**Hand-over after the visit: tracked robot for bomb disposal**

The customer is a specialist maker of security equipment who sells to police and army teams through dealers. They want a radio-controlled tracked robot with four flippers, a five-axis arm with a parallel gripper, and a camera mast. It goes up to a suspect object in place of a person, shows it, grips it and carries it off.

**Work**
- Lift 10 kg at 1.0 m ahead of the main tracks. Grip objects up to 180 mm wide.
- The arm keeps its pose when power is cut.
- Carry 500 N on the rear deck.
- Drive at 1 m/s, climb a 30° slope and a 200 mm step, and cross a 400 mm gap.
- Show the views ahead, behind, at the gripper and from above. Radio range is 300 m in the open.

**Size and supply**
- Pass a 700 mm opening. Stow within 1.1 m length and 700 mm height for the van rack.
- Weigh 80 kg at most; four people carry it.
- Run from 24 V, which the teams' chargers supply, for two hours at a mean 260 W. Crews change the battery in the field with hand tools.
- IP65: it is used in rain and hosed down.
- A stop button must cut every drive even with one fault in its circuit.

**Business**
- 100 robots a year.
- Dealers will pay about €55,000, so the build cost should stay under €28,000.
- The maker is a machining and assembly shop. It will pay for a dozen moulds and pattern tools at most, and has no thread grinder.

Dealers do the repairs, so tracks, joints and electronics must come apart without special machines.

---

**What the brief asks of the structure**

I work with an estimated 86 kg for the robot, about 10 kg of it arm. The hard cases are:
- Arm stretched level: the load hangs 1.35 m from the shoulder, so 10 × 9.81 × 1.35 = 132 N m. The arm's own weight adds about 70, roughly 200 N m in all. At the brief's 1.0 m ahead of the tracks it is about 163.
- 30° slope: 86 × 9.81 × 0.5 × 0.113 / 2 = 24 N m a side, and 38 with 500 N on deck.
- Standing on all four flippers, held level: 86 × 9.81 / 2 × 0.289 = 122 N m a pair.

**Getting two drives through one axle**

1. *Concentric axles.* Tracks and flippers share axles 570 mm apart. A 25 mm flipper shaft runs through hollow 40 mm track hubs, so a track motor cannot sit in line with its axle. Each drives its hub by an 08B chain over 14 and 18 teeth. At the peak 80 N m the chain pulls 80 / 0.0366 = 2.2 kN. The motor bracket slides on the belly, and a jack screw sets the chain.

2. *Track motors at opposite ends.* Each motor reaches 116 mm past the centre line, so two would collide on one axle. The left track is driven at the rear, the right at the front.

3. *One motor for each flipper pair.* Four separate motors would let each flipper move alone, but add 2 × 3.0 = 6 kg and two drivers. I take pairs. The 120 N m gearmotor gives 120 × 32/17 = 226 N m before gear loss. With the peak 250 N m in the shaft, counting only the 17 mm core between its keyways, shear is 259 MPa; hence hardened 42CrMo4, which yields in shear at about 430.

4. *Flippers 289 mm long.* Raised 45°, the tip axle stands 325 mm high, well above the step. Laid down, they move the support from 285 to about 570 mm ahead of the middle. The 400 mm gap needs this, and so does the stretched arm: on the main tracks alone the loaded robot is at the point of tipping. The controller therefore lowers the front flippers before the gripper passes the nose.

**A strong joint in a slim arm**

5. *Worm first, strain-wave reducer second.* A worm wheel directly on the shoulder would carry 200 / 0.033 = 6 kN on its teeth. Ahead of a 160:1 reducer it carries tens of newtons. The motor then lies inside the arm tube, and the drum is only 94 mm across. The ratio is 44 × 160 = 7,040, so 6,000 rpm gives 5°/s.

6. *One drum for waist, shoulder and elbow.* The elbow needs only about 100 N m and could be smaller, but a shared casting saves a pattern tool and a set of gears. The wrist gets its own 76 mm drum, because its mass hangs at the far end. Its reducer is rated at 51 N m; the load asks 10 × 9.81 × 0.25 = 25.

7. *Rating.* The size 25 reducer gives 140 N m steadily and 229 repeatedly. A lift at the brief's reach is therefore a short event, not a way to drive; with the load 0.9 m from the shoulder it asks about 200 × 0.9 / 1.35 = 133 N m, so near the steady figure that the arm must be weighed before release. The waist's crossed-roller bearing takes the 200 N m as tilt, against 468 static.

8. *Structure.* The 50 × 2.5 mm upper tube sees 200,000 / 4,220 = 47 MPa, and about three times that beside its pin hole, against 275 yield. Four 5 mm dowels back the screws at a size 25 reducer's output: 229 / 0.0255 / 4 = 2.2 kN each, 114 MPa.

9. *Holding.* Shoulder and elbow have spring-applied brakes. Waist and wrist rely on their worms, with lead angles under 5°.

**A wide grip from a narrow hand**

10. A straight slide would always be wider than its opening. I use parallel links of 131 mm that fold together and open to about 225 mm. A lead screw draws a double rack between two sectors, so both jaws move alike. Rated force is at least 40 / 2 / 0.131 = 153 N a jaw, with the jaws nearly closed. Holding 98 N then needs a friction of 0.32 at the pads.

**Hull, supply and sealing**

11. *Bolted plates.* A welded tub would warp and need its bearing seats bored afterwards on a large machine. Instead 12 mm side plates, pocketed to 3 mm, have both seats bored in one set-up. Belly and lid are 4.76 mm sheet. Under 500 N spread over 300 mm of length, the lid sees 500 × 296 / 4 / 1,133 = 33 MPa.

12. *Battery.* 24 V × 22 Ah / 260 W = 2.03 h. It hangs on a belly hatch with six screws. With the flippers straight down the hatch is 295 mm off the ground, and the pack comes down on slack leads.

13. *Stop.* Two button contacts open two contactors in series, so one welded contactor still leaves every drive dead. On the computer's supply the camera head's two small servos would stay live, so they have a 12 V converter of their own behind both contactors. The mast camera shares the tilt servo's lead, but has its own supply cores in it. Hull and mast cameras therefore stay on; the gripper camera goes dark with the arm.

14. *Cables.* No arm axis turns endlessly, so one trunk passes through the hollow joints and twists; slip rings are not needed. It parts at a socket in each tee. The antennas sit in the plastic base of the mast head, about 460 mm up, clear of the hull.

**Making 100 a year**

- Hull plates, brackets, links and fingers: milled 6061 or 7075, with pocket corners rounded for the cutter.
- Belly, lid, tray and hatch: laser-cut.
- Drums and tees: investment-cast A356, because their shells are curved and hollow; seats machined afterwards.
- Wheels and track guides: moulded PA6-GF30 with 0.6° draft. One drive-wheel mould serves twelve wheels a robot.
- Tracks: corded rubber, pressed.
- Camera shells and gear covers: printed PA12, without moulds.
- Worms: hardened 42CrMo4 with polished flanks, as there is no thread grinder. Their wheels are bronze.
- Bought: motors, reducers, drivers, bearings, cameras, battery, radio.

**Assembly and service**

1. Fit flipper drives, track drives and nose bars to the belly.
2. Build each side with hubs, driver and rollers. Slide it over the flipper shafts, then link and set the chain.
3. Add the end plates, then the electronics tray.
4. Stand the wheels in the main track and slide both onto the hubs. Add the flippers; their tips slide in a slot to tension the track, and 1.5 mm teeth hold them.
5. Close the lid with the mast. Build the joint drums aside. Join the arm from the waist outward, plugging the trunk before each tube goes on.
6. Raise the battery on its hatch last.

Track drivers come out through side covers with the tracks on. Arm tubes unclamp with two screws a collar, once their pin is driven through.

**Check against the brief**

The model that follows lacks the battery stand, the carrying handles and the weight saving asked for below, and all three hold up its release.

- 10 kg at 1.0 m: met as a short lift, 163 of 229 N m, flippers down; not as steady duty.
- 180 mm grip: met, 225 mm. Pad friction to be tested.
- Pose without power: shoulder and elbow braked, 200 / 7,040 = 0.03 N m against 0.2. The worms and the unbraked roll gearmotor are to be tested.
- 500 N on deck: met, 33 MPa, and about 100 beside the mast's hole, against 275 yield.
- 1 m/s: met, 560°/s on a 0.113 m radius is 1.1 m/s.
- 30° slope: met for torque when empty, 24 of 36 N m. With full deck load, 38 N m slightly exceeds the steady 36; peak is 80. That stays open: if the buyer wants it to climb loaded, the track gearmotors need more steady torque. Track grip to be tested.
- 200 mm step, 400 mm gap: geometry allows both; to be tested.
- 700 mm opening: met, 599 mm over the hub caps.
- Stowed size: met, about 0.95 m long with flippers folded in and jaws closed, 629 mm high.
- 80 kg: **missed**, estimated 86 kg. The shared drums and the steel drive parts are where I would look first. At least 6 kg must come out before release, within the dozen tools: a smaller elbow drum would be a thirteenth. Four people would carry 21.5 kg each, but the model has no handles yet; they must be drawn.
- 24 V and two hours: not shown. Nominal capacity gives 2.03 h, without reserve for age or cold; the size of pack that covers both must be worked out, and then tested. I also have to ask whether the teams' chargers suit lithium-ion cells and the socket's 30 V and 5 A.
- Field battery change: **missed** until there is a stand to make it safe. Hand tools do for the six screws, and while there is charge left the robot stands up on its flippers; with a flat battery the crew has to prop it up first. No one should reach under 86 kg that only brakes hold up: a folding stand must come with the robot and bear it at every change, its height and feet still to be worked out.
- IP65 and 300 m radio: to be tested.
- Four views: met, except that a stop darkens the gripper's, and the mast's can't be turned until the drives are back.
- Stop with one fault: met, as the two contactors in series cut tracks, flippers, arm and the camera head's servos.
- A dozen tools: met with none to spare, twelve (five injection, two track, three casting, and two extrusion dies for nose bars and gripper box).
- Dealer repairs: open for the joints, the rest to be tested. Tracks, arm tubes and electronics need only hand tools, but hub and roller bearings need a bench press and the worms are bonded into theirs. Hubs in their carriers, rollers in their rails and tension blocks, and joint drums with their worms therefore go to the dealers as complete exchange units, which go in with hand tools but tie up money in spares. The buyer hasn't yet said whether exchange will do; if not, the worms need a fit that comes apart by hand.
- Build cost: not costed; the parts must be priced against €28,000 before release. Paired flippers, the shared drum, the common wheel and polished worms serve it.

design.py (build123d, millimetres) builds the pieces and their assembly, and ends with product, the parts list, where each made piece names the folder of its shop programs. Its other words: bodies: what moves as one, the first standing still; joins: how the copies of a body hold; joints: a tree, each at 0 in the pose drawn; loops: pins that close a linkage; couples: gears, screws, belts and cables; cables: drawn only; order: each copy with the way it comes from, and how far; show: about six seconds of the product at work; carries: the load of its use; yearly: how many are made in a year; spec: the ratings, loads, sizes and flows of such a product; drives: what moves each axis; tools: tool points with their payload; tolerances: datums, sizes and fits that matter, by piece. Part 1 of 6:

FILE: design.py
"""Tracked EOD robot: two main tracks, four flippers, a five-axis arm with a parallel gripper, and a camera mast."""

from math import acos, asin, atan, atan2, ceil, cos, degrees, hypot, pi, prod, radians, sin, sqrt, tan

from build123d import *


# ---------------------------------------------------------------- sizes
# Threads: tap drill, clearance hole, countersunk head (ISO 10642), cap head (ISO 4762)
TAP_DRILL = {2.5: 2.05, 3: 2.5, 4: 3.3, 5: 4.2, 6: 5}
CLEARANCE = {2.5: 2.9, 3: 3.4, 4: 4.5, 5: 5.5, 6: 6.6}
SUNK_HEAD = {3: 6.72, 4: 8.96, 5: 11.2, 6: 13.44}
CAP_HEAD = {2.5: 4.5, 3: 5.5, 4: 7, 5: 8.5, 6: 10}
COUNTERBORE = {2.5: 5.1, 3: 6.2, 4: 7.6, 5: 9.2, 6: 10.8}
LEAD_IN = 0.5
SLIP = 0.04  # taken off a shaft that slides or runs in its bore
N7 = 0.02  # taken off the seat of a bearing's outer ring, and off the hole that grips a dowel
K5, K5_SMALL = 0.01, 0.009  # added to the seat of a bearing's inner ring, and to the rollers' small ones
BOND = 0.02  # taken off a journal that is pushed blind into its bearing, and bonded there with medium-strength retaining compound
GRIP = 0.03  # added to a shaft that is pressed into a made bore
SLOT_END_PLAY, SLOT_SIDE_PLAY = 1, 0.08  # added to a dowel for its slot, which bears on its flanks and takes up the pitch's scatter along its length
PAIR_PLAY, PAIR_POSITION = 0.03, 0.03  # play and position tolerance of two round dowel holes that lie too deep for a slot's cutter

# Hull
HULL_END, HULL_SIDE = 368, 160  # outer faces, from the middle
SIDE_T, END_T, PLATE_T, GASKET_T, GASKET_GAP = 12, 20, 4.76, 1.5, 1.25  # the gasket is squeezed by a sixth
BELLY_Z, WALL_TOP, END_BOTTOM = 70, 224, 99
FLOOR_Z = BELLY_Z + PLATE_T
LID_Z = WALL_TOP + GASKET_GAP
INNER_SIDE, INNER_END, WALL_X = HULL_SIDE - SIDE_T, HULL_END - END_T, HULL_SIDE - SIDE_T / 2
END_POCKET, END_RELIEF = 11, 4
END_WALL_Y = INNER_END + (END_T - END_POCKET) / 2
END_SCREW_Z = (112, 150, 200)
NOSE_RISE, NOSE_FOOT, NOSE_BAY, NOSE_POCKET = 22, 14, 66, 4
NOSE_Y = HULL_END - NOSE_RISE
NOSE_SCREW = (1, 12)  # out and up from the nose's lower edge
NOSE_BELLY_X, NOSE_BELLY_Y = 66, 338
NOSE_EYE, NOSE_EYE_X = 8, 11
BELLY_END = 343
BELLY_SCREW_Y = [110 * k for k in range(-3, 4)]
HULL_DOWEL, HULL_DOWEL_DEPTH, HULL_DOWEL_Y, BRACKET_DOWELS = 4, 9, (-165, 165), (-7, 57)  # they line up the flipper shafts' bushes
LAMP_X, LAMP_Z, LAMP_BOSS, LAMP_THREAD, LAMP_PITCH, LAMP_SEAT = 101, 175, 46, 36, 1.5, 8
CAMERA_Z, CAMERA_BOSS, CAMERA_THREAD = 194, 26, 14
RIB_DIP_Z, RIB_DIP_X, RIB_RISE_X = 147, 30, 50
SWITCH_THREAD = 22
REAR_PORTS = {"Charge socket": (-60, 125, 16), "Vent": (72, 125, 12), "Tether socket": (38, 125, 12)}  # x, z, thread
DECK_SPLIT, BEAM_W, BEAM_H = -212, 20, 16
SIDE_POCKETS = [(a, (102, 196)) for a in ((-156, -96), (-84, 44), (56, 156), (174, 230))] + [(a, (174, 206)) for a in ((-340, -238), (238, 340))]
LID_SCREWS = ([(s * WALL_X, y) for s in (-1, 1) for y in range(-185, 340, 102)] + [(s * 45, END_WALL_Y + 7) for s in (-1, 1)]
              + [(s * 70, DECK_SPLIT + BEAM_W / 4) for s in (-1, 1)])
ARM_PLATE_T, ARM_STEP, ARM_BLOCK, ARM_BLOCK_END = 6, (116, 241), (100, 268), -236  # half width and top of step and block
ARM_POCKET_X = (54, 95)
ARM_PLATE_SCREWS = [(s * x, y) for s in (-1, 1) for x, y in ((135, -END_WALL_Y), (WALL_X, -325), (WALL_X, -245), (135, DECK_SPLIT - BEAM_W / 4))]

# Running gear; "t" is measured outward from the robot's middle, "a" along the track
AXLE_A, AXLE_Z = 285, 121
WHEEL_W, WHEEL_TEETH, TOOTH_ROW = 18, 40, 10
WHEEL_R, WHEEL_ROOT, WHEEL_RIM, WHEEL_HUB, DRIVE_HUB, HUB_SHIFT, HUB_FACE = 108, 103, 99.2, 27, 24, 3, 13
SPOKE_PAIRS, SPOKE_W = 8, 3.8
SPOKE = ((20, 4.4), (80, 18.5), (100, 14))  # root, knee and end of one spoke
TIP_R, TIP_RIM, TIP_HUB, TIP_SPOKE_W = 47, 44, 17, 2.4
TIP_SPOKE = ((14, 3), (33, 7), (45, 3))
DRAFT = 0.6
TRACK_TOOTH, TRACK_BACK, STAGGER = 4.5, 6.5, 0.25  # one row of teeth leads by this share of a pitch and the other lags
TOOTH_SECTION = [(0.5, -3.9), (0.5, 3.9), (-TRACK_TOOTH, 3), (-TRACK_TOOTH, -3)]
TRACK_PITCH = 2 * AXLE_A / 32
TRACK_CORD = TRACK_PITCH * WHEEL_TEETH / (2 * pi) - WHEEL_R  # the cords lie so far above the lane
CLEAT_ROOT, CLEAT_TOP, CLEAT_JOG, CLEAT_BEVEL = 12.5, 9, 4, 3
MAIN_T, MAIN_W, MAIN_CLEATS = 201.5, 76, 50
FLIPPER_T, FLIPPER_W, FLIPPER_CLEATS, FLIPPER_CLEAT = 270.5, 52, 31, 6
FLIPPER_L, FLIPPER_ANGLE, FLIPPER_PLATE_T, FLIPPER_SQUARE, SQUARE_LEAD = 289, 45, 12, 20, 1
FLIPPER_STOWED = 135  # from flat out; front and rear would meet at 140
FLIPPER_TAPER = degrees(asin((WHEEL_R - TRACK_TOOTH - TIP_R) / FLIPPER_L))
FLIPPER_POCKETS = (((117, 54), (143, 49), (151, 12), (127, 12)), ((158, 46), (180, 42), (186, 12), (164, 12)), ((196, 38), (217, 34), (219, 18), (199, 18)))
GUIDE_AT, GUIDE_L, GUIDE_H, GUIDE_W, GUIDE_WALL, GUIDE_CORNER = 155, 164, 20, 19.5, 3.5, (10, 14)
GUIDE_RIBS, GUIDE_SCREWS, GUIDE_SCREW_DROP = (-58, 0, 58), (-70, -29, 29, 70), 13
TIP_TRAVEL = (-9, 3)  # drawn back, the tip gives 17.6 of slack, and rolling the track onto the large wheels takes 16
TIP_SLOT, SERRATION, SERRATION_DEPTH = 6.4, 1.5, 0.6  # teeth of 90 degrees on plate and sleeves hold the tip's axle along its slot
SERRATION_SHIFT = SERRATION / 4  # off the axle, so that a sleeve turned half round gives the half steps
WHEEL_BEARING, WHEEL_RIB, WHEEL_GAP = (15, 28, 7), 3, 1.5  # two 6902 in each free wheel, with a rib between them
CAP_D, CAP_H, CAP_PILOT, SLEEVE_FLANGE, SLEEVE_SHOULDER, SLEEVE_PILOT = 30, 2.8, (11, 5), 2.5, 3.3, (10, 3)
SLEEVE_TOP = SLEEVE_SHOULDER + 2 * WHEEL_BEARING[2] + WHEEL_RIB
WHEEL_SEAT, WHEEL_LIP = WHEEL_BEARING[1] - 2 * GRIP, WHEEL_W + WHEEL_GAP - SLEEVE_TOP + WHEEL_BEARING[2]
ROLLER_D, ROLLER_W, ROLLER_PITCH, ROLLER_COUNT = 38, 20, 42.5, 9
ROLLER_BEARING, ROLLER_EYE = (10, 22, 6), 30  # two 6900 on each axle
ROLLER_Z = AXLE_Z - WHEEL_R + ROLLER_D / 2
ROLLER_A = [ROLLER_PITCH * (k - ROLLER_COUNT // 2) for k in range(ROLLER_COUNT)]
RAIL_T, RAIL_Z, RAIL_SCREW_Z = 13, (18, 68), 58
ROLLER_START = RAIL_T / 2 + 0.1
ROLLER_END = ROLLER_START + ROLLER_W
POD_L, POD_Z, POD_WALL, POD_DIAMOND = 286, (91, 207), 10, 83
POD_D = MAIN_T + RAIL_T / 2 - HULL_SIDE
POD_COVER_T, POD_GASKET_T, POD_GASKET_GAP = PLATE_T, 2, 1.35  # the foam gasket is squeezed by a third, down to collars round the screws
POD_FRAME = POD_D - POD_COVER_T - POD_GASKET_GAP
POD_MID = sum(POD_Z) / 2
POD_LEGS, POD_LEG_T = (-2 * ROLLER_PITCH, 0, 2 * ROLLER_PITCH), 15
POD_SCREWS = [(a, h) for a in ((POD_WALL - POD_L) / 2, 0, (POD_L - POD_WALL) / 2) for h in (POD_Z[0] + POD_WALL / 2, POD_Z[1] - POD_WALL / 2)]
POD_COVER_SCREWS, POD_COLLAR = POD_SCREWS + [(s * POD_DIAMOND, h) for s in (-1, 1) for a, h in POD_SCREWS if a == 0], 6
POD_NOTCH = (8, 4)  # in each end of the cover's rim
POD_CABLES, POD_PORT = [(100, 180), (99, AXLE_Z)], 20
POD_GLANDS = {"Feed gland": [(3, 2, 7), (-4, -3, 3)], "Motor gland": [(0, 0, 7)]}  # the cables in those two holes: along, up, diameter
# The main track is moulded 0 to 0.4 % long. Its return rollers drop to let it on, and rise to take up 10.6, or 0.57 %
TENSION_A, TENSION_W, TENSION_SCREW_Z, TENSION_TRAVEL = 165, 20, (158, 170), (-5, 36)
TENSION_Z = AXLE_Z + WHEEL_R - ROLLER_D / 2

# Hubs and chassis drives
HUB_D, HUB_BORE, HUB_COLLAR, HUB_END, SHAFT_D, BUSH_D, BUSH_L, SHAFT_SEAL = 40, 26, 45, 263.3, 25, 28, 20, (32, 4)
HUB_START, SHAFT_FIT = {"Hub": 88, "Idler hub": 108}, 0.03  # the flipper shaft is ground to f7
HUB_BEARING, HUB_BEARING_T = (40, 68, 15), (114, 137)  # 6008
CARRIER_D, CARRIER_FLANGE, CARRIER_PCD = 74, 8, 82
WHEEL_A, WHEEL_B = MAIN_T - MAIN_W / 2 + 0.5, MAIN_T + MAIN_W / 2 - 0.5  # toothed faces of the wheel halves
WHEEL_C = FLIPPER_T - FLIPPER_W / 2 + 0.5
HUB_CLIP, SPROCKET_T, GEAR_W = 1.75, 93, 19
HUB_CLIP_T = (SPROCKET_T - HUB_CLIP, HUB_BEARING_T[0] - HUB_CLIP, WHEEL_C + HUB_FACE)
# Keys in pairs, 8 x 7 to spare the hollow hub's wall: middle and length for the sprocket, the inner wheel and the two outer wheels
HUB_KEYS = ((SPROCKET_T + GEAR_W / 2, 18), (WHEEL_A + 8.5, 22), (WHEEL_B, 36))
HUB_KEYWAY, GEAR_KEYWAY = (23.3, 8), (15.8, 8)  # reach and width
CHAIN_PITCH, CHAIN_ROLLER, CHAIN_INSIDE, CHAIN_PLATE, SPROCKET_TOOTH = 12.7, 8.51, 7.75, 11.8, 7.2  # ISO 606 08B-1
HUB_SPROCKET, MOTOR_SPROCKET, CHAIN_CENTRES, CHAIN_RUN, SPROCKET_TIP = 18, 14, 139.5, 11, 2.3  # a run is so many links from sprocket to sprocket
GEAR_M, GEAR_TEETH, PINION_TEETH, GEAR_FACE, GEAR_BOSS, GEAR_KEY = 2.5, 32, 17, 28, 10, 45
DRIVER_W, DRIVER_BOSS, SPLINE = 31, 30, (6, 18, 22, 5)  # a driver is the pinion or sprocket on a gearmotor; its spline is ISO 14: count, root, tip, width
GEAR_CENTRES = GEAR_M * (GEAR_TEETH + PINION_TEETH) / 2
GEARHEADS, GEARHEAD_SHAFT, GEARHEAD_NECK = {"Track motor": (72, 60, 45), "Flipper motor": (80, 65, 50)}, 25, 19  # body, screw circle, pilot
TRACK_MOTOR_T = SPROCKET_T - GEARHEAD_NECK  # puts both sprockets in one plane
TRACK_MOTOR_L, FLIPPER_MOTOR_T, FLIPPER_MOTOR_L = 190, -48, 138
GEAR_T = FLIPPER_MOTOR_T - GEARHEAD_NECK - GEAR_FACE
MOTOR_PLUG, MOTOR_PLUG_Z = {"Track motor": 46, "Flipper motor": 54}, (-100, -80)
BRACKET_W, BRACKET_T, BRACKET_RELIEF, FLIPPER_BRACKET_SCREWS = 80, 12, 4, (-20, 5, 40, 75)
# An angle ties each flipper bracket to the side plate; its holes lie about the motor's axis, x toward the robot's middle
STAY_WALL, STAY_REACH, STAY_PAD, STAY_SINK, STAY_DOWEL, STAY_DOWEL_L = 11, 24.5, 4, 6.5, 6, 16
STAY_LINE, STAY_FOOT = (BRACKET_W - STAY_WALL) / 2, BRACKET_T + STAY_PAD
STAY_L = INNER_SIDE + FLIPPER_MOTOR_T - STAY_FOOT
STAY_SCREWS, STAY_PIN = [(STAY_LINE, -36), (STAY_LINE, 8), (19, STAY_LINE), (-19, STAY_LINE)], (STAY_LINE, STAY_LINE)
SLIDE_T, SLIDE_FOOT, SLIDE_TRAVEL, SLIDE_SCREWS, NUT_BAR = 16, 6, (-1, 5), (-24, -8, 8, 24), (58, 8)  # the track motor's bracket slides away from the axle to set the chain
SLIDE_TOE, TOE_KNEES, TOE_ROOT, TOE_H, TOE_TIP = 125, (66, 95), 36, 15, 6  # its toe runs toward the axle, under the flipper motor's tail: reach, knees and three heights
BRACKETS = ((AXLE_A - CHAIN_CENTRES, TRACK_MOTOR_T + SLIDE_T / 2, SLIDE_SCREWS), (AXLE_A - GEAR_CENTRES, FLIPPER_MOTOR_T - BRACKET_T / 2, FLIPPER_BRACKET_SCREWS))

# Battery and electronics
BATTERY = (220, 130, 80)
# The battery is strapped to a hatch in the belly, and is changed with it from below while the robot stands up on its flippers
HATCH, HATCH_CORNER, HATCH_GASKET_T, HATCH_GAP = (147, 95), 27, 3, 2  # half sizes; the foam gasket is squeezed by a third, down to the nuts' shanks
HATCH_WAY, HATCH_EARS = (114, 77), (135, 32)  # half sizes of the opening for battery and plug, and for the strap's feet
HATCH_SCREWS, HATCH_NUT, HATCH_THREAD = [(x, s * y) for s in (-1, 1) for x, y in ((-127, 55), (0, 86), (127, 55))], 8, 12
BATTERY_Z = BELLY_Z - HATCH_GAP
STRAP_H, STRAP_PLAY, BATTERY_PAD = BATTERY[2] + 2, 0.6, (200, 56, 3)  # the pad is squeezed by a third
STRAP_W, STRAP_T, STRAP_FOOT, STRAP_TAB, STRAP_SCREWS = 60, 1.9, 22, 14, [(x, y) for x in (-124, 124) for y in (-18, 18)]
TRAY_X, TRAY_Y, TRAY_T, TRAY_POST = 135, (-150, 200), 3.04, 90
TRAY_Z = FLOOR_Z + TRAY_POST
TRAY_POSTS = [(x, y) for x in (-128, 128) for y in (-82, 82)]
TRAY_PORT, TRAY_PORT_D, TERMINAL_X, TERMINAL_Z = (0, 93), 38, 9, 26
TRAY_WINDOWS = (((-112, -36), (116, 182)), ((-115, -30), (58, 96)), ((-115, 12), (-84, -48)), ((24, 115), (-86, -64)), ((-108, -28), (-26, 36)))
EAR, EAR_T = 10, 3
MODULES = {"Contactor": (46, 44, 48), "Fuse holder": (44, 24, 16), "Charge fuse": (26, 20, 18), "Bus block": (64, 28, 24), "Computer": (104, 86, 36),
           "Ethernet switch": (70, 46, 22), "Radio": (84, 52, 22), "Flipper driver": (76, 48, 26), "Track driver": (130, 76, 30), "Precharge resistor": (50, 16, 16),
           "Precharge relay": (30, 18, 26), "Precharge fuse": (26, 20, 18), "Logic fuse": (26, 20, 18), "Servo converter": (44, 20, 18)}
FUSE_AT, FUSE, FUSE_STUDS, FUSE_BODY = (98, 165), (41, 12, 1), [(-15, 0), (15, 0)], (14, 12, 8)  # MIDI, ISO 8820-5
CRIMP_T, CRIMP_BARREL, CRIMP_FLOOR, CRIMP_TURNS = 2, 8, 11, (218, 90)  # the lugs point to the battery and to the main switch
ON_TRAY = (("Contactor", 22, 165), ("Fuse holder", *FUSE_AT), ("Charge fuse", 98, 131), ("Bus block", 66, 100), ("Servo converter", 70, 72), ("Computer", -68, 5), ("Ethernet switch", 70, 35),
           ("Radio", 70, -30), ("Flipper driver", -65, -118), ("Flipper driver", 65, -118))
SHELF = [(-82, 188), (TRAY_X, 188), (TRAY_X, 310), (-8, 310), (-8, 280), (-82, 280)]  # it lies on the tray's rear edge, and roofs the left chain
SHELF_WINDOW, SHELF_SCREWS = ((26, 58), (209, 239)), [(x, 194) for x in (-12, 36, 80, 126)]
SHELF_POST = (72, 304)  # a fifth post, on a spacer as thick as the tray, holds the shelf's rear edge clear of chain and gear
ON_SHELF = (("Contactor", 30, 285), ("Logic fuse", 88, 268), ("Precharge fuse", 0, 214), ("Precharge relay", -50, 214), ("Precharge resistor", -45, 268))
POD_DRIVER = (-20, POD_MID)
BOARD, BOARD_AT, BOARD_POST = (110, 80, 1.6), (-74, 144), 8
BOARD_SOCKETS = {"supply": (47, 22), "coil": (47, 6), "second coil": (-8, 33), "second enable": (-47, 20), "stop": (-27, 33), "lamps": (-47, 0), "relay": (-47, -20),
                 "signals": (-19, -33), "computer": (0, -33), "radio": (17, -33), "switch": (34, -33)}
SUPPLY_PITCH = 5  # JST NV
BOARD_HOLES = [(x, y) for x in (-50, 50) for y in (-35, 35)]

# Arm
WAIST_Y, WAIST_Z, SHOULDER_Z = -302, 241, 349
WAIST_ANGLE, ELBOW_ANGLE, WRIST_ANGLE = 6, 9.1, 3.2
UPPER_ARM, FOREARM = 570, 536
DRUM_GAP = 25  # from the tee's stem to the drum's open face
UPPER_TUBE, UPPER_WALL, FORE_TUBE, FORE_WALL = 50, 2.5, 40, 2
LUG_W, LUG_L, LUG_RISE, LUG_SCREWS, LUG_SCREW_RISE, SLIT, SLIT_SAW = 22, 25, 11.5, (7, 18), 5.5, 2, 80
SLIT_BACK = 13.5  # the saw's centre stops so far ahead of a collar, and its slit 2.9 or more short of the tube's end, which leaves the sealant a land all round
PIN_D, PIN_L, PIN_BACK = 6, 8, 14  # the pin that keys each tube in its collar, and is driven through to free it
POST_DOWELS = [(-15.5, 0), (15.5, 0)]  # they lead the waist's torque into the shoulder's post
TEE_D, TEE_BACK, TEE_FLANGE, TEE_STEM, TEE_MOUTH, TEE_SEAT = 53, 24.5, 88, 48, 66, 33
TEE_RIBS, TEE_SPINE, TEE_WAY, TEE_SOCKET = (-7, 7), 18, 16, (24.5, 44.5)  # the cable way, tapped M16 x 1, and the ends of the trunk's socket in it
BASE_D, BASE_PCD = 76, 51
WAIST_STOP, WAIST_STOP_Z, WAIST_STOP_ARC = 37, 15.5, 98  # reach and height of a pin in the base; it ends the waist's turn at 93 degrees each way


class Joint:
    """The drum of waist, shoulder and elbow: z runs from its open face to its cap, the tube leaves along +x."""
    d, length, cap = 94, 69.5, "Drum cap"
    neck, drop, z, collar, collar_x, tube = 49, 47, 47, 58, (47.5, 80), UPPER_TUBE
    unit_d, unit_l, output_d, output_l, input_d, hollow = 86, 36, 62, 8, 25, 16  # the strain-wave reducer
    web, web_bore, web_pcd, web_screw, dowel = 6, 40, 74, 4, 5  # the wall that it is screwed to
    module, worm_d, worm_half, worm_tip, shank, bearing, room = 1.5, 18, 12, -30, 10.5, "688", 38  # the worm
    plate_x, plate_d, motor_pcd, motor_angles, motor_screw = 38, 42, 25, (45, 180, 315), 3
    trunk, tube_bore, tube_start, notch, lead_notch = 5, 12, -7, (-10, 12.5), (-2, 17)  # the notches from the tube's axis: up, and toward the cap
    trunk_way, lead_way = ((0, 0, 72), (18, -39, 57.8), 25), ((17.5, -12.5, 56.2), (23.5, -36, 57), 29)  # corners, and the x at which each meets its notch's line


class Wrist:
    """The same sizes for the wrist."""
    d, length, cap = 76, 61.5, "Wrist cap"
    neck, drop, z, collar, collar_x, tube = 40, 42, 37.5, 47, (40, 76), FORE_TUBE
    unit_d, unit_l, output_d, output_l, input_d, hollow = 60, 28, 42, 5.5, 20, 13
    web, web_bore, web_pcd, web_screw, dowel = 5, 32, 52, 3, 4
    module, worm_d, worm_half, worm_tip, shank, bearing, room = 1.25, 20, 8, -20, 8.2, "686", 33
    plate_x, plate_d, motor_pcd, motor_angles, motor_screw = 33, 35, 20, (60, 180, 300), 2.5
    trunk, tube_bore, tube_start, notch, lead_notch = 4, 10, -10, (-12, 6), (-6, 13)
    trunk_way, lead_way = ((0, 0, 63.5), (13, -31, 47), 22), ((15.5, -11, 46.7), (17.3, -29, 46.5), 27)


# Inside the joints
REDUCER_RATIO, WRIST_RATIO, DECK_PCD, DECK_GRIP, OUTPUT_PCD, WRIST_PCD = 160, 120, 76, 12, 36, 29
WEB_SCREWS, COVER_SCREWS, COVER_GRIP, COVER_RISE = (-30, 0, 30, 90, 150, 180, 210), (15, 165), 12, (5, 8)  # the cover's faces lie so far above the worm
COVER_EDGE, GUARD_PLAY, GUARD_WALL = 9, 0.5, 1.4  # cover and guard meet so far from the worm's axis, and close a room that holds 8 g of polyglycol EP grease, NLGI 1
CLIP_LUGS, INPUT_CLIP = {20: 4, 25: 4.4}, 1.2  # DIN 471: the lugs' height over the groove, and the thickness
DOWEL_L, DOWEL_OUT = 12, 5  # dowels carry each reducer's torque; they stand out so far from it
WEB_DOWELS, DECK_DOWELS, OUTPUT_DOWELS, WRIST_DOWELS = (60, 120), (0, 180), (0, 90, 180, 270), (90, 270)
DOWEL_DEPTH = DOWEL_OUT + 1
REDUCER_PLAY = 0.06  # added to the drum's seat, so that the reducer can follow its two dowels
COLLET_NOTCH = (36, 4)  # width and depth of the room for the collet beside the arm plate's slot
THROAT = 0.25  # a worm wheel's teeth are hollowed so far toward the axis, over the middle 4.4 of their width; a full throat is beyond the hobber
WORM_WHEEL, WORM_WHEEL_W, INPUT_KEY, INPUT_GROOVES = 44, 8, (4, 2.5), {25: 23.9, 20: 19}  # the key's width, and its depth in the shaft
MOTOR_PLATE_T, GUARD_SEAT, SHIM, TANG, TANG_L = 12, 1.5, 0.8, 3, 4.5
MOTOR_D, MOTOR_L, MOTOR_STUB, BRAKE_L, DRIVER_L, TAIL_SCREWS = 32, 68, 9, 24, 16, [(0, -11), (0, 11)]
SMALL_MOTOR_D, WRIST_MOTOR_L, JAW_MOTOR_L, JAW_MOTOR_SCREWS = 26, 66, 60, [(-10, 0), (10, 0)]
LEAD_D, SLEEVE = 2, 1.6  # an encoder's lead; a notch is so much wider than its cable
CAPS = {"Drum cap": (Joint.d, 87, 84), "Wrist cap": (Wrist.d, 70, 68), "Tee cap": (TEE_D, 48, 46.5)}  # outside, thread of 1 mm pitch, room behind
CAP_FLANGE, CAP_LAND, CAP_THREAD, CAP_FACE, CAP_RIB, O_RING = 2.5, 2.4, 5.6, 3, 1.2, 1.5

# Gripper; z runs forward from the wrist's axis
BOX_W, BOX_WALL, BOX_Z, BOX_CORNER = 66, 5, (-159, 22), 28.5
BOX_OFFSET = Wrist.z + Wrist.output_l + BOX_W / 2  # from the forearm's axis
BOX_RIBS, BOX_DIAMOND, BOX_COVER_T, BOX_FRAME = (-141, 19), 47, 3.04, 3
BOX_WINDOW, BOX_WINDOW_BACK, BOX_COVER_SCREWS = 33, -52, [(z, y) for z in (-139, 7) for y in (-27.5, 27.5)]  # the wrist's screws and the spindle's port are reached under the cover
BOX_FRONT_T, BOX_BACK_T = 8, 7
BLOCK_Z, BLOCK_H, BLOCK_EYE, BLOCK_PORT, BLOCK_PORT_D, BLOCK_SCREWS = (-22, 26), 27, 16, -4, 9, [(-7, -15.5), (7, -15.5)]
SPINDLE_BEARING, SPINDLE_BEARING_Z, SPINDLE_TAIL, SPINDLE_FLANGE, SPINDLE_PCD, SPINDLE_BORE = (35, 47, 7), 6, (25, 37, 7), 56, 42, 28  # 6807 and 6805
SPINDLE_PORT, SPINDLE_PORT_D = -43.5, 10  # it faces the box's window; the jaw motor's plug is drawn out through it before the motor slides home, and a split bush then lines it
ROLL_STOP, ROLL_STOP_Z, ROLL_STOP_ARC = (3, 8), 27.2, 96.5  # a pin in the box's front ends the roll at 93 degrees each way
BULKHEAD_Z, BULKHEAD_SCREW_Z, ROLL_MOTOR_D, ROLL_MOTOR_L, ROLL_PCD = (-74, -53), -66, 42, 72, 45
LANE_PCD, LANE_D = 60, 11  # notches in bulkhead and motor flange leave a lane in each corner of the box, which a 9 mm plug passes
ROLL_SOCKET_PCD, ROLL_SOCKET = 22, (10, 10)  # four sockets with angled plugs on the roll driver's back, right behind the box's back
PALM_Z, PALM_WALL, PALM_BOSS, PALM_GAP, PALM_H, PALM_TIP = 30.5, 7, 8, 22.5, (32, 28), 87
PALM_PANEL, PALM_PANEL_Y = ((5, 41), (15, 41), (27, 58), (5, 76)), 27.5  # corners and floor of the panels between the ribs on its horns
LINK_PIVOT, LADDER_PIVOT, LINK_L, JAW_ANGLE, JAW_PIN, LINK_PIN = (31, 62), (15, 80), 131, 54, 5, 6
LINK_H, LADDER_H, LADDER_BAR, LADDER_RUNG, LINK_W = 16, 44, 5, 76, 10
FORK_H, FORK_L = 28, 26  # the drive link's root
# A lead screw draws a rack with teeth on both sides, and each side turns the sector of one jaw
JAW_M, SECTOR_TEETH, SECTOR_W, SECTOR_PIN, SECTOR_MESH = 1.5, 22, 16, 10, 9  # with the jaws open, the rack's first tooth stands in this gap
RACK_TEETH, RACK_L, RACK_H, RACK_BACKLASH, NUT_D, LEAD_SCREW, LEAD_PITCH = 5, 24, 22, 0.1, 18, 12, 1.75
SECTOR_R = JAW_M * SECTOR_TEETH / 2
RACK_Z = LINK_PIVOT[1] - SECTOR_R * radians(360 * SECTOR_MESH / SECTOR_TEETH - 90 - JAW_ANGLE) + RACK_TEETH // 2 * pi * JAW_M
YOKE_FLOOR = RACK_Z + RACK_L / 2 + SECTOR_R * radians(3)  # it stops the rack 3 degrees past open
YOKE_W, YOKE_NOSE, YOKE_TIES, YOKE_SCREWS = 18, (13, 96), (62, 78), [(x, y) for x in (-4.5, 4.5) for y in (-18, 18)]
SCREW_BUSH, SCREW_THRUST, SCREW_COLLAR = (8, 10, 6), (8, 16, 5), (14, 2)
FINGER_L, PAD_FACE, PAD_SEAT, PAD_START, PAD_PEGS = 73, 8, 1, 8, (26, 52)
PAD_TOE = 0.35  # the pads lean together by what the pins' play and the load splay them
JAW_TRAVEL = JAW_ANGLE + degrees(asin((LADDER_PIVOT[0] - PAD_FACE - FINGER_L * sin(radians(PAD_TOE))) / LINK_L))

# Mast and camera head
MAST_AT, MAST_D, MAST_WALL, MAST_FLANGE, MAST_FLANGE_T, MAST_BOSS = (-112, 263), 24, 2, 58, 5.5, 15
MAST_LEADS, MAST_LEAD_D = (0, 5.5), 3
ANTENNA_Z, ANTENNA_ARC, COAX_Z, COAX_D, COAX_SLEEVE_L = (4, 24), 60, 7, 1.8, 8  # two antennas line the plastic base of the head
COAX_HOLE = round(COAX_D + SLEEVE, 1)
MAST_SCREWS = [(x, y) for x in (-22, 22) for y in (-22, 22)]
HEAD_Z, HEAD_BASE_D, HEAD_BASE_H, HEAD_RING_H, HEAD_D, TILT_Z = 449, 104, 29, 14, 101, 129
BALL_R, BALL_W, FORK_GAP, FORK_FLOOR, FORK_BLEND, FORK_FILLET, SHELL = 50, 55, 56, 73, 26, 15, 2.5  # the ball clears the fork by 0.5 all round
PAN_D, PAN_Z, PAN_H, PAN_PCD = 72, 11, 20, 28
FORK_SCREWS = [(44 * cos(radians(a)), 44 * sin(radians(a))) for a in (45, 135, 225, 315)]
TILT_AXLE, TILT_FLATS, TILT_END, TILT_SCREW_X = 12, 10, 36, -32.3
BALL_SCREWS, SERVO_SCREWS, LENS_SCREWS, LENS_BOARD, WINDOW_Z = [(0, -34), (0, 34)], [(-11, 20), (11, -20)], [(-12, -12), (12, 12)], 21.5, 43.5

# ---------------------------------------------------------------- features
DOWN, STANDING = (Align.CENTER, Align.CENTER, Align.MAX), (Align.CENTER, Align.CENTER, Align.MIN)


def polar(radius, angle):
    return radius * cos(radians(angle)), radius * sin(radians(angle))


def circle_of(pcd, count, start=0):
    return [polar(pcd / 2, start + 360 * k / count) for k in range(count)]


def at_angles(pcd, angles):
    return [polar(pcd / 2, a) for a in angles]


def facing(points, way):
    """A place at each point, its z along way."""
    return [Location(Plane(origin=p, z_dir=way)) for p in points]


def on_top(points, z):
    return [Pos(x, y, z) for x, y in points]


def underneath(points, z=0):
    return [Pos(x, y, z) * Rot(180, 0, 0) for x, y in points]


def drilled(places, d, depth):
    with Locations(*places):
        Cylinder(d / 2, depth, align=DOWN, mode=Mode.SUBTRACT)


def tapped(places, size, depth):
    """A blind metric thread, drilled three pitches deeper."""
    drilled(places, size, depth)
    drilled(places, TAP_DRILL[size], depth + 3 * (size - TAP_DRILL[size]))


def countersunk(places, size, depth):
    drilled(places, CLEARANCE[size], depth)
    with Locations(*places):
        Cone(CLEARANCE[size] / 2, SUNK_HEAD[size] / 2, (SUNK_HEAD[size] - CLEARANCE[size]) / 2, align=DOWN, mode=Mode.SUBTRACT)


def counterbored(places, size, depth, sink):
    drilled(places, CLEARANCE[size], depth)
    drilled(places, COUNTERBORE[size], sink)


def seat(places, d, depth, lead_in=LEAD_IN):
    """A fitting bore with its lead-in."""
    drilled(places, d, depth)
    with Locations(*places):
        Cone(d / 2, d / 2 + lead_in, lead_in, align=DOWN, mode=Mode.SUBTRACT)


def rod(d, z0, z1, at=Pos(), mode=Mode.ADD):
    with Locations(at * Pos(0, 0, min(z0, z1))):
        Cylinder(d / 2, abs(z1 - z0), align=STANDING, mode=mode)


def slab(xs, ys, zs, mode=Mode.ADD):
    with Locations((sum(xs) / 2, sum(ys) / 2, sum(zs) / 2)):
        Box(*(abs(b - a) for a, b in (xs, ys, zs)), mode=mode)


def outline(corners, plane=Plane.XY, radius=0):
    """A closed polygon as a sketch on the plane, its corners rounded if a radius is given."""
    area = sum(a[0] * b[1] - a[1] * b[0] for a, b in zip(corners, [*corners[1:], corners[0]]))
    with BuildSketch(plane) as sketch:
        Polygon(*(corners if area > 0 else corners[::-1]), align=None)
        if radius:
            fillet(sketch.vertices(), radius)
    return sketch.sketch


def oblong(xs, ys, plane=Plane.XY, radius=0):
    return outline([(xs[0], ys[0]), (xs[1], ys[0]), (xs[1], ys[1]), (xs[0], ys[1])], plane, radius)


def profile(*corners):
    """The half section of a turned shape from its corners: (diameter, z) or (diameter, z, chamfer)."""
    points = []
    for k, (d, z, *cut) in enumerate(corners):
        for other in (corners[k - 1], corners[(k + 1) % len(corners)]) if cut else ():
            run = hypot((other[0] - d) / 2, other[1] - z)
            points.append((d / 2 + cut[0] * (other[0] - d) / 2 / run, z + cut[0] * (other[1] - z) / run))
        points += [] if cut else [(d / 2, z)]
    return outline(points, Plane.XZ)


def turned(*corners, mode=Mode.ADD):
    revolve(profile(*corners), Axis.Z, mode=mode)


def ring(bore, outside, z0, z1, edge=0.3):
    turned((bore, z0, edge), (outside, z0, edge), (outside, z1, edge), (bore, z1, edge))


def groove(d, root, z0, z1):
    turned((root, z0), (d + 2, z0), (d + 2, z1), (root, z1), mode=Mode.SUBTRACT)


def slot(length, width, plane):
    """A slot along the plane's x, of this overall length."""
    with BuildSketch(plane) as sketch:
        SlotOverall(length, width)
    return sketch.sketch


def radially(pcd, angles, face):
    """A place at each angle on a face, its x along the radius."""
    return [face * Rot(0, 0, a) * Pos(pcd / 2, 0) for a in angles]


def dowel_slots(places, d, depth=DOWEL_DEPTH):
    for place in places:
        extrude(slot(d + SLOT_END_PLAY, d + SLOT_SIDE_PLAY, Plane(place)), -depth, mode=Mode.SUBTRACT)


def ring_sector(inner, outer, middle, half, radius, z):
    """Part of a ring, from middle - half to middle + half degrees, its corners rounded for the cutter."""
    with BuildSketch(Plane.XY.offset(z)) as sketch:
        Circle(outer)
        Circle(inner, mode=Mode.SUBTRACT)
        add(outline([(0, 0), *(polar(2 * outer, middle + half * k / 2) for k in range(-2, 3))]), mode=Mode.INTERSECT)
        fillet(sketch.vertices().filter_by(lambda v: abs(abs(Vector(v.X, v.Y).get_angle(Vector(*polar(1, middle)))) - half) < 0.01), radius)
    return sketch.sketch


def key_seat(d, z, length, width, depth, side=1):
    """A round-ended keyway in the +x or -x side of a shaft."""
    extrude(slot(length, width, Plane((side * (d / 2 - depth), 0, z), (0, 0, 1), (side, 0, 0))), depth + 1, mode=Mode.SUBTRACT)


def keyway(reach, width, z0, z1):
    """A keyway through the +x side of a bore."""
    slab((0, reach), (-width / 2, width / 2), (z0, z1), Mode.SUBTRACT)


def keyways(reach, width, z0, z1):
    """Two keyways, through both sides of a bore."""
    slab((-reach, reach), (-width / 2, width / 2), (z0, z1), Mode.SUBTRACT)


def spline_corners(root=SPLINE[1]):
    """The outline of a straight-sided spline, a rib on +x."""
    count, _, tip, width = SPLINE
    low, high = (degrees(asin(width / d)) for d in (root, tip))
    return [polar(d / 2, 360 * k / count + a) for k in range(count) for d, a in ((root, -low), (tip, -high), (tip, 0), (tip, high), (root, low), (root, 180 / count))]


def spline_bore(width):
    """Broached through a hole of the spline's root, with a lead-in at z = 0."""
    extrude(outline(spline_corners()), width, mode=Mode.SUBTRACT)
    seat(underneath([(0, 0)]), SPLINE[1], width)


def strip(points, width):
    """The corners of a rib of this width along a line of points."""
    ways = [atan2(b[1] - a[1], b[0] - a[0]) for a, b in zip(points, points[1:])]
    mitres = [((a + b) / 2 + pi / 2, width / 2 / cos((b - a) / 2)) for a, b in zip([ways[0], *ways], [*ways, ways[-1]])]
    left, right = ([(x + s * r * cos(a), y + s * r * sin(a)) for (x, y), (a, r) in zip(points, mitres)] for s in (1, -1))
    return right + left[::-1]


def panels(plane, xs, ys, ribs, radius, bosses=()):
    """The pockets that ribs (points, width) and round bosses (x, y, d) leave in a rectangle, their corners rounded for the cutter."""
    with BuildSketch() as sketch:
        with Locations((sum(xs) / 2, sum(ys) / 2)):
            Rectangle(xs[1] - xs[0], ys[1] - ys[0])
        for points, width in ribs:
            add(outline(strip(points, width)), mode=Mode.SUBTRACT)
        for x, y, d in bosses:
            with Locations((x, y)):
                Circle(d / 2, mode=Mode.SUBTRACT)
    return plane * Sketch([Face(field.outer_wire().offset_2d(-radius).offset_2d(radius)) for field in sketch.faces()])


def diamond_panels(plane, length, height, centres, rib, radius, bosses):
    """Pockets between a cross of ribs and two diamonds."""
    half = height / 2 + rib / 4
    ribs = [([(-length, 0), (length, 0)], rib * 1.3), ([(0, -height), (0, height)], rib)]
    ribs += [([(s * centres - half - rib, -t * rib), (s * centres, t * half), (s * centres + half + rib, -t * rib)], rib) for s in (-1, 1) for t in (-1, 1)]
    return panels(plane, (-length / 2, length / 2), (-height / 2, height / 2), ribs, radius, bosses)


def gear_face(module, teeth, backlash, z):
    """Involute teeth of 20 degrees, a gap on +x."""
    pitch_r = module * teeth / 2
    base, root, tip = pitch_r * cos(radians(20)), pitch_r - 1.25 * module, pitch_r + module
    involute = lambda r: tan(acos(base / r)) - acos(base / r) if r > base else 0
    half_gap = lambda r: degrees(pi / (2 * teeth) + backlash / (2 * pitch_r) + involute(r) - involute(pitch_r))
    foot = max(base, root)
    with BuildSketch(Plane.XY.offset(z)) as sketch:
        with BuildLine():
            for k in range(teeth):
                at, step = 360 * k / teeth, 360 / teeth
                for side in (-1, 1):
                    ThreePointArc(*(polar(r, at + side * half_gap(r)) for r in (foot, (foot + tip) / 2, tip)))
                    if foot > root:
                        Line(*(polar(r, at + side * half_gap(foot)) for r in (root, foot)))
                Line(polar(root, at - half_gap(foot)), polar(root, at + half_gap(foot)))
                ThreePointArc(polar(tip, at + half_gap(tip)), polar(tip, at + step / 2), polar(tip, at + step - half_gap(tip)))
        make_face()
    return sketch.sketch


def lead_angle(module, worm_d):
    return degrees(atan(module / worm_d))


def throat_arc(module, worm_d):
    """Radius and half width of a worm wheel's throat; its hob is one module larger than the worm, so that the contact stays in the middle."""
    r = (worm_d + module) / 2
    return r, sqrt(THROAT * (2 * r - THROAT))


def throat(module, worm_d, z):
    """How much further a worm wheel's teeth stand out at z than in its middle."""
    r, _ = throat_arc(module, worm_d)
    return min(THROAT, r - sqrt(r ** 2 - z ** 2))


def worm_gap(module, teeth, worm_d, z):
    """The section at z of one gap of a throated wheel, for a single-start right-hand worm."""
    pitch_r, shift = module * teeth / 2, throat(module, worm_d, z)
    base, root, top = pitch_r * cos(radians(20)), pitch_r - 1.25 * module + shift, pitch_r + 1.2 * module + shift
    involute = lambda r: tan(acos(base / r)) - acos(base / r)
    half_gap = lambda r: degrees(pi / (2 * teeth) + (module / 20 - shift * tan(radians(20))) / pitch_r + involute(r) - involute(pitch_r))
    twist = degrees(z * module / worm_d / pitch_r)
    with BuildSketch(Plane.XY.offset(z)) as sketch:
        with BuildLine():
            for side in (-1, 1):
                ThreePointArc(*(polar(r, twist + side * half_gap(r)) for r in (root, (root + top) / 2, top)))
            for r in (root, top):
                Line(*(polar(r, twist + side * half_gap(r)) for side in (-1, 1)))
        make_face()
    return sketch.sketch


def worm_root_w(module):
    return pi * module / 2 + module / 10 - 2.5 * module * tan(radians(20))


def worm_thread(module, d, turns):
    """Cuts a right-hand thread of 20 degree flanks, its crest on +x at z = 0."""
    lead, root, top = pi * module, d / 2 - 1.25 * module, d / 2 + 1.1 * module
    foot, mouth = worm_root_w(module) / 2, worm_root_w(module) / 2 + (top - root) * tan(radians(20))
    section = outline([(root, -foot), (top, -mouth), (top, mouth), (root, foot)], Plane.XZ).face()
    turn = Solid.sweep(section, Wire(Edge.make_helix(lead, lead, root)), is_frenet=True)
    for k in range(-turns, turns + 1):
        add(turn.moved(Pos(0, 0, (k - 0.5) * lead)), mode=Mode.SUBTRACT)

def tang(z, way):
    """Two flats on the shaft end at z, for the slot in a motor's shaft; way leads into the shaft."""
    for side in (-1, 1):
        slab((side * TANG / 2, side * 8), (-8, 8), (z, z + way * TANG_L), Mode.SUBTRACT)


def loop_of(big, small, centres, height, plane=Plane.XY):
    """The face inside a band round two wheels, the larger at the origin and the smaller on +x, grown by height."""
    turn = 90 - degrees(asin((big - small) / centres))
    on_big, on_small = lambda a: polar(big + height, a), lambda a: (centres + polar(small + height, a)[0], polar(small + height, a)[1])
    with BuildSketch(plane) as sketch:
        with BuildLine():
            ThreePointArc(on_big(turn), on_big(180), on_big(-turn))
            Line(on_big(-turn), on_small(-turn))
            ThreePointArc(on_small(-turn), on_small(0), on_small(turn))
            Line(on_small(turn), on_big(turn))
        make_face()
    return sketch.sketch


def along_loop(big, small, centres, cord, count=None, pitch=None, phase=0):
    """Even places along such a band, measured on its cords from -x on, anticlockwise; each lies on the band's inner face, its x pointing out."""
    turn = 90 - degrees(asin((big - small) / centres))
    first, straight, second = radians(180 - turn) * (big + cord), sqrt(centres ** 2 - (big - small) ** 2), radians(turn) * (small + cord)
    length = 2 * (first + straight + second)
    count = count or round(length / pitch)
    places = []
    for k in ((n + phase) % count for n in range(count)):
        run, side = (k * length / count, -1) if 2 * k <= count else ((count - k) * length / count, 1)
        if run <= first:
            angle = 180 - degrees(run / (big + cord))
            x, y = polar(big, angle)
        elif run <= first + straight:
            angle, (x, y), (dx, dy) = turn, polar(big, turn), polar(run - first, turn - 90)
            x, y = x + dx, y + dy
        else:
            angle = turn - degrees((run - first - straight) / (small + cord))
            x, y = centres + polar(small, angle)[0], polar(small, angle)[1]
        places.append(Pos(x, side * y) * Rot(0, 0, side * angle))
    return places


# ---------------------------------------------------------------- hull
def side_screws():
    """Countersunk screws through a side plate: into the end plates and the nose bars."""
    return [(s * a, h) for s in (-1, 1) for a, h in [*((END_WALL_Y, z) for z in END_SCREW_Z), (NOSE_Y + NOSE_SCREW[0], FLOOR_Z + NOSE_SCREW[1])]]


def stay_holes(points):
    """Where holes of a flipper bracket's stay lie in a side plate."""
    return [(x - BRACKETS[1][0], AXLE_Z + y) for x, y in points]


def ears_of(module, x=0, y=0):
    return [(x + s * (MODULES[module][0] + EAR) / 2, y) for s in (-1, 1)]


def along_foot(xs, y, z):
    """Places on an upright plate's lower edge, their x along it."""
    return [Location(Plane((x, y, z), (1, 0, 0), (0, -1, 0))) for x in xs]


def side_dowels(hand):
    """The hole at the front, and the slot at the rear."""
    return along_foot([hand * y for y in HULL_DOWEL_Y], FLOOR_Z, SIDE_T / 2)


def side_plate(hand):
    """x along the track, y up, z outward from the inner face; hand is 1 on the left and -1 on the right."""
    dowel_hole, dowel_slot = side_dowels(hand)
    with BuildPart() as plate:
        extrude(outline([(-NOSE_Y, FLOOR_Z), (NOSE_Y, FLOOR_Z), (HULL_END, FLOOR_Z + NOSE_RISE), (HULL_END, WALL_TOP), (-HULL_END, WALL_TOP), (-HULL_END, FLOOR_Z + NOSE_RISE)]), SIDE_T)
        axles = [(-AXLE_A, AXLE_Z), (AXLE_A, AXLE_Z)]
        seat(underneath(axles), CARRIER_D, SIDE_T)
        drilled(on_top([(a + x, h + y) for a, h in axles for x, y in circle_of(CARRIER_PCD, 6)], SIDE_T), 4, SIDE_T)
        countersunk(on_top([*side_screws(), (hand * DECK_SPLIT, WALL_TOP - BEAM_H / 2)], SIDE_T), 4, SIDE_T)
        drilled(on_top(POD_SCREWS, SIDE_T), CLEARANCE[4], SIDE_T)
        seat(on_top(POD_CABLES, SIDE_T), POD_PORT, SIDE_T)
        counterbored(on_top(stay_holes(STAY_SCREWS), SIDE_T), 6, SIDE_T, STAY_SINK)  # behind the main wheel
        drilled(on_top(stay_holes([STAY_PIN]), SIDE_T), STAY_DOWEL - N7, SIDE_T)
        for xs, ys in SIDE_POCKETS:
            extrude(oblong(xs, ys, radius=8), SIDE_T - 3, mode=Mode.SUBTRACT)
        drilled(on_top([(s * TENSION_A, h) for s in (-1, 1) for h in TENSION_SCREW_Z], SIDE_T), 6, SIDE_T)
        drilled(on_top(ears_of("Track driver", *POD_DRIVER), SIDE_T), 3, SIDE_T)
        tapped(facing([(a, FLOOR_Z, SIDE_T / 2) for a in BELLY_SCREW_Y], (0, -1, 0)), 4, 9)
        drilled([dowel_hole], HULL_DOWEL + N7, HULL_DOWEL_DEPTH)
        dowel_slots([dowel_slot], HULL_DOWEL, HULL_DOWEL_DEPTH)
        tapped(facing([(hand * y, WALL_TOP, SIDE_T / 2) for x, y in LID_SCREWS if x == WALL_X], (0, 1, 0)), 4, 8)
        tapped(facing([(hand * y, WALL_TOP, SIDE_T / 2) for x, y in ARM_PLATE_SCREWS if x == WALL_X], (0, 1, 0)), 5, 12)
    return plate.part


def make_left_side_plate():
    return side_plate(1)


def make_right_side_plate():
    return side_plate(-1)


def end_plate():
    """The ribbed blank of both ends: x across, y up, z outward from the inner face."""
    reach = INNER_SIDE + 10
    ribs = [([(-reach, LAMP_Z), (-RIB_RISE_X, LAMP_Z), (-RIB_DIP_X, RIB_DIP_Z), (RIB_DIP_X, RIB_DIP_Z), (RIB_RISE_X, LAMP_Z), (reach, LAMP_Z)], 4),
            ([(0, END_BOTTOM), (0, CAMERA_Z)], 6), ([(0, CAMERA_Z), (0, WALL_TOP)], CAMERA_BOSS - 0.2), *(([(x, END_BOTTOM), (x, WALL_TOP)], 4) for x in (-LAMP_X, LAMP_X))]
    bosses = [(-LAMP_X, LAMP_Z, LAMP_BOSS), (LAMP_X, LAMP_Z, LAMP_BOSS), (0, CAMERA_Z, CAMERA_BOSS)]
    with BuildPart() as plate:
        slab((-INNER_SIDE, INNER_SIDE), (END_BOTTOM, WALL_TOP), (0, END_T))
        extrude(panels(Plane.XY.offset(END_T), (4 - INNER_SIDE, INNER_SIDE - 4), (END_BOTTOM + 6, WALL_TOP - 11), ribs, 3, bosses), -END_POCKET, mode=Mode.SUBTRACT)
        drilled(on_top([(0, CAMERA_Z)], END_T), CAMERA_THREAD, END_T)  # M14 x 1
        extrude(oblong((-128, 128), (END_BOTTOM + 8, WALL_TOP - 14), radius=8), END_RELIEF, mode=Mode.SUBTRACT)
        for s in (-1, 1):
            tapped(facing([(s * INNER_SIDE, z, END_WALL_Y - INNER_END) for z in END_SCREW_Z], (s, 0, 0)), 4, 10)
    return plate.part


def make_front_plate():
    with BuildPart() as plate:
        add(end_plate())
        lamps = on_top([(-LAMP_X, LAMP_Z), (LAMP_X, LAMP_Z)], END_T)
        drilled(lamps, LAMP_THREAD, END_T - LAMP_SEAT - 3)
        drilled(lamps, LAMP_THREAD - LAMP_PITCH, END_T - LAMP_SEAT)
        drilled(lamps, 28, END_T)
        extrude(oblong((-36, 36), (CAMERA_Z - 20, WALL_TOP + 20), radius=8), END_RELIEF, mode=Mode.SUBTRACT)  # room for the waist drum
        extrude(oblong((-4, 4), (CAMERA_Z - 40, CAMERA_Z + 4), radius=3.5), END_RELIEF + 2, mode=Mode.SUBTRACT)  # for the camera's lead
        tapped(facing([(x, WALL_TOP, -y - INNER_END) for x, y in ARM_PLATE_SCREWS if y == -END_WALL_Y], (0, 1, 0)), 5, 12)
    return plate.part


def make_rear_plate():
    with BuildPart() as plate:
        add(end_plate())
        drilled(on_top([(-LAMP_X, LAMP_Z), (LAMP_X, LAMP_Z)], END_T), SWITCH_THREAD, END_T)  # M22 x 1
        for x, z, thread in REAR_PORTS.values():
            drilled(on_top([(x, z)], END_T), thread, END_T)
        tapped(facing([(x, WALL_TOP, y - INNER_END) for x, y in LID_SCREWS if y > INNER_END], (0, 1, 0)), 4, 7.5)
    return plate.part


def on_nose(out, up):
    """A point of the nose bar's section in the bar's own y and z."""
    return (out + up) / sqrt(2), (out - up) / sqrt(2)


def nose_section():
    top = END_BOTTOM - FLOOR_Z
    return [on_nose(*p) for p in ((0, 0), (NOSE_RISE, NOSE_RISE), (NOSE_RISE, top), (1, top), (-NOSE_FOOT, top - NOSE_FOOT - 1), (-NOSE_FOOT, 0))]


def make_nose_bar():
    """x across the robot, y up the slope, z out of the ribbed face."""
    low, high = 3, NOSE_RISE * sqrt(2) - 3
    ribs = [([(NOSE_BAY * k, a), (NOSE_BAY * (k + 1), b)], 2.5) for k in range(-2, 2) for a, b in ((low, high), (high, low))]
    ribs += [([(NOSE_BAY * k, 0), (NOSE_BAY * k, high + 3)], 12 if k else 4) for k in (-1, 0, 1)]
    eyes = [(s * NOSE_EYE_X, (low + high) / 2) for s in (-1, 1)]
    with BuildPart() as bar:
        extrude(outline(nose_section(), Plane.YZ), INNER_SIDE, both=True)
        extrude(panels(Plane.XY, (2 - 2 * NOSE_BAY, 2 * NOSE_BAY - 2), (low, high), ribs, 1.7, [(x, y, NOSE_EYE + 5) for x, y in eyes]), -NOSE_POCKET, mode=Mode.SUBTRACT)
        drilled(on_top(eyes, 0), NOSE_EYE, NOSE_POCKET)
        for s in (-1, 1):
            tapped(facing([(s * INNER_SIDE, *on_nose(*NOSE_SCREW))], (s, 0, 0)), 4, 10)
        tapped(facing([(s * NOSE_BELLY_X, *on_nose(NOSE_BELLY_Y - NOSE_Y, 0)) for s in (-1, 1)], (0, *on_nose(0, -1))), 4, 8.5)
    return bar.part


def belly_screws():
    """The countersunk screws that come up through the belly: into the sides, the noses, the track motors' nut bars and the flipper brackets."""
    rim = [(s * WALL_X, y) for s in (-1, 1) for y in BELLY_SCREW_Y]
    noses = [(s * NOSE_BELLY_X, t * NOSE_BELLY_Y) for s in (-1, 1) for t in (-1, 1)]
    slides, brackets = ([(s * t, s * (a + k)) for s in (-1, 1) for k in row] for a, t, row in BRACKETS)
    return rim, noses, slides, brackets


def belly_dowels():
    """Under the flipper brackets, and under the side plates."""
    a, t, _ = BRACKETS[1]
    return [(s * t, s * (a + k)) for s in (-1, 1) for k in BRACKET_DOWELS], [(s * WALL_X, y) for s in (-1, 1) for y in HULL_DOWEL_Y]


def hatch_way(thickness):
    """Cuts the opening that the battery passes with its plug and strap."""
    (x, y), (ear_x, ear_y) = HATCH_WAY, HATCH_EARS
    half = [(x, -y), (x, -ear_y), (ear_x, -ear_y), (ear_x, ear_y), (x, ear_y), (x, y)]
    extrude(outline(half + [(-a, -b) for a, b in half], radius=4), thickness, mode=Mode.SUBTRACT)


def hatch_outline():
    (x, y), cut = HATCH, HATCH_CORNER
    half = [(x - cut, -y), (x, cut - y), (x, y - cut), (x - cut, y)]
    return outline(half + [(-a, -b) for a, b in half], radius=8)


def make_battery_hatch():
    with BuildPart() as hatch:
        extrude(hatch_outline(), PLATE_T)
        countersunk(underneath(HATCH_SCREWS), 5, PLATE_T)
        drilled(underneath(STRAP_SCREWS), 4, PLATE_T)
    return hatch.part


def make_hatch_gasket():
    with BuildPart() as gasket:
        extrude(hatch_outline(), HATCH_GASKET_T)
        hatch_way(HATCH_GASKET_T)
        drilled(underneath(HATCH_SCREWS), HATCH_NUT + 0.4, HATCH_GASKET_T)
    return gasket.part


def make_belly():
    rim, noses, slides, brackets = belly_screws()
    with BuildPart() as plate:
        extrude(outline([(x * HULL_SIDE, y * BELLY_END) for x, y in ((-1, -1), (1, -1), (1, 1), (-1, 1))], radius=2), PLATE_T)
        countersunk(underneath(rim + noses + TRAY_POSTS + [SHELF_POST]), 4, PLATE_T)
        countersunk(underneath(brackets), 5, PLATE_T)
        countersunk(underneath(slides), 6, PLATE_T)
        drilled(underneath(sum(belly_dowels(), [])), HULL_DOWEL - N7, PLATE_T)
        hatch_way(PLATE_T)
        drilled(underneath(HATCH_SCREWS), HATCH_NUT, PLATE_T)
    return plate.part


def lid_outline():
    return outline([(-HULL_SIDE, DECK_SPLIT + 0.3), (HULL_SIDE, DECK_SPLIT + 0.3), (HULL_SIDE, HULL_END), (-HULL_SIDE, HULL_END)], radius=2)


def make_lid():
    with BuildPart() as lid:
        extrude(lid_outline(), PLATE_T)
        countersunk(on_top(LID_SCREWS, PLATE_T), 4, PLATE_T)
        drilled(on_top([MAST_AT], PLATE_T), MAST_D + 0.5, PLATE_T)
        drilled(on_top([(MAST_AT[0] + x, MAST_AT[1] + y) for x, y in MAST_SCREWS], PLATE_T), 4, PLATE_T)
    return lid.part


def make_lid_gasket():
    inside = [(-INNER_SIDE, DECK_SPLIT + BEAM_W / 2), (INNER_SIDE, DECK_SPLIT + BEAM_W / 2), (INNER_SIDE, INNER_END), (-INNER_SIDE, INNER_END)]
    with BuildPart() as gasket:
        extrude(lid_outline(), GASKET_T)
        extrude(outline(inside, radius=4), GASKET_T, mode=Mode.SUBTRACT)
        drilled(underneath(LID_SCREWS), CLEARANCE[4], GASKET_T)
    return gasket.part


def make_deck_beam():
    with BuildPart() as beam:
        Box(2 * INNER_SIDE, BEAM_W, BEAM_H, align=DOWN)
        for size, depth, screws in ((4, 8, LID_SCREWS), (5, 11.4, ARM_PLATE_SCREWS)):  # blind, so that no water follows the threads
            tapped(on_top([(x, y - DECK_SPLIT) for x, y in screws if abs(y - DECK_SPLIT) < BEAM_W / 2], 0), size, depth)
        for s in (-1, 1):
            tapped(facing([(s * INNER_SIDE, 0, -BEAM_H / 2)], (s, 0, 0)), 4, 9)
    return beam.part


DECK_HOLE, DECK_SLOT = radially(DECK_PCD, DECK_DOWELS, Pos(0, 0, WAIST_Z - WALL_TOP) * Rot(180, 0, 0))


def make_arm_plate():
    """The origin lies on the waist's axis, in the underside."""
    front, top, seat_z = -HULL_END - WAIST_Y, ARM_BLOCK[1] - WALL_TOP, WAIST_Z - WALL_TOP
    with BuildPart() as plate:
        slab((-HULL_SIDE, HULL_SIDE), (front, DECK_SPLIT - WAIST_Y), (0, ARM_PLATE_T))
        for half, z in (ARM_STEP, ARM_BLOCK):
            slab((-half, half), (front, ARM_BLOCK_END - WAIST_Y), (0, z - WALL_TOP))
        seat(underneath([(0, 0)]), Joint.d + 1, seat_z)
        drilled(on_top([(0, 0)], top), Joint.output_d + 2, top)
        extrude(ring_sector(25, WAIST_STOP + 0.5, 90, WAIST_STOP_ARC, 2.1, seat_z + Joint.output_l + WAIST_STOP_Z - PIN_D / 2 - 0.5), 10, mode=Mode.SUBTRACT)
        for s in (-1, 1):  # lightening pockets
            extrude(oblong([s * x for x in ARM_POCKET_X], (-42, 60), radius=8), top - 6, mode=Mode.SUBTRACT)
        extrude(slot(16, 8, Plane((0, front, 0), (0, 1, 0), (0, 0, 1))), 7, mode=Mode.SUBTRACT)  # pry notch
        counterbored(on_top(circle_of(DECK_PCD, 8, 22.5), top), 4, top, top - seat_z - DECK_GRIP)
        drilled([DECK_HOLE], Joint.dowel + N7, DOWEL_DEPTH)  # one dowel places the reducer and the other clocks it
        dowel_slots([DECK_SLOT], Joint.dowel)
        slab((-ARM_POCKET_X[0], 0), (-COLLET_NOTCH[0] / 2, COLLET_NOTCH[0] / 2), (0, COLLET_NOTCH[1]), Mode.SUBTRACT)
        countersunk(on_top([(x, y - WAIST_Y) for x, y in ARM_PLATE_SCREWS], ARM_PLATE_T), 5, ARM_PLATE_T)
    return plate.part


def make_lamp_bezel():
    with BuildPart() as bezel:
        turned((30, 0, 0.3), (LAMP_THREAD, 0, 0.9), (LAMP_THREAD, 4.8), (34, 4.8), (34, 7.3), (41, 7.3), (41, 9.3, 0.6), (30, 9.3, 1.2))
    return bezel.part


def pod_opening():
    half, wall = POD_L / 2, POD_WALL / 2
    return panels(Plane.XY, (wall - half, half - wall), (POD_Z[0] + wall, POD_Z[1] - wall), [], 7, [(*p, POD_WALL + 1) for p in POD_COVER_SCREWS])
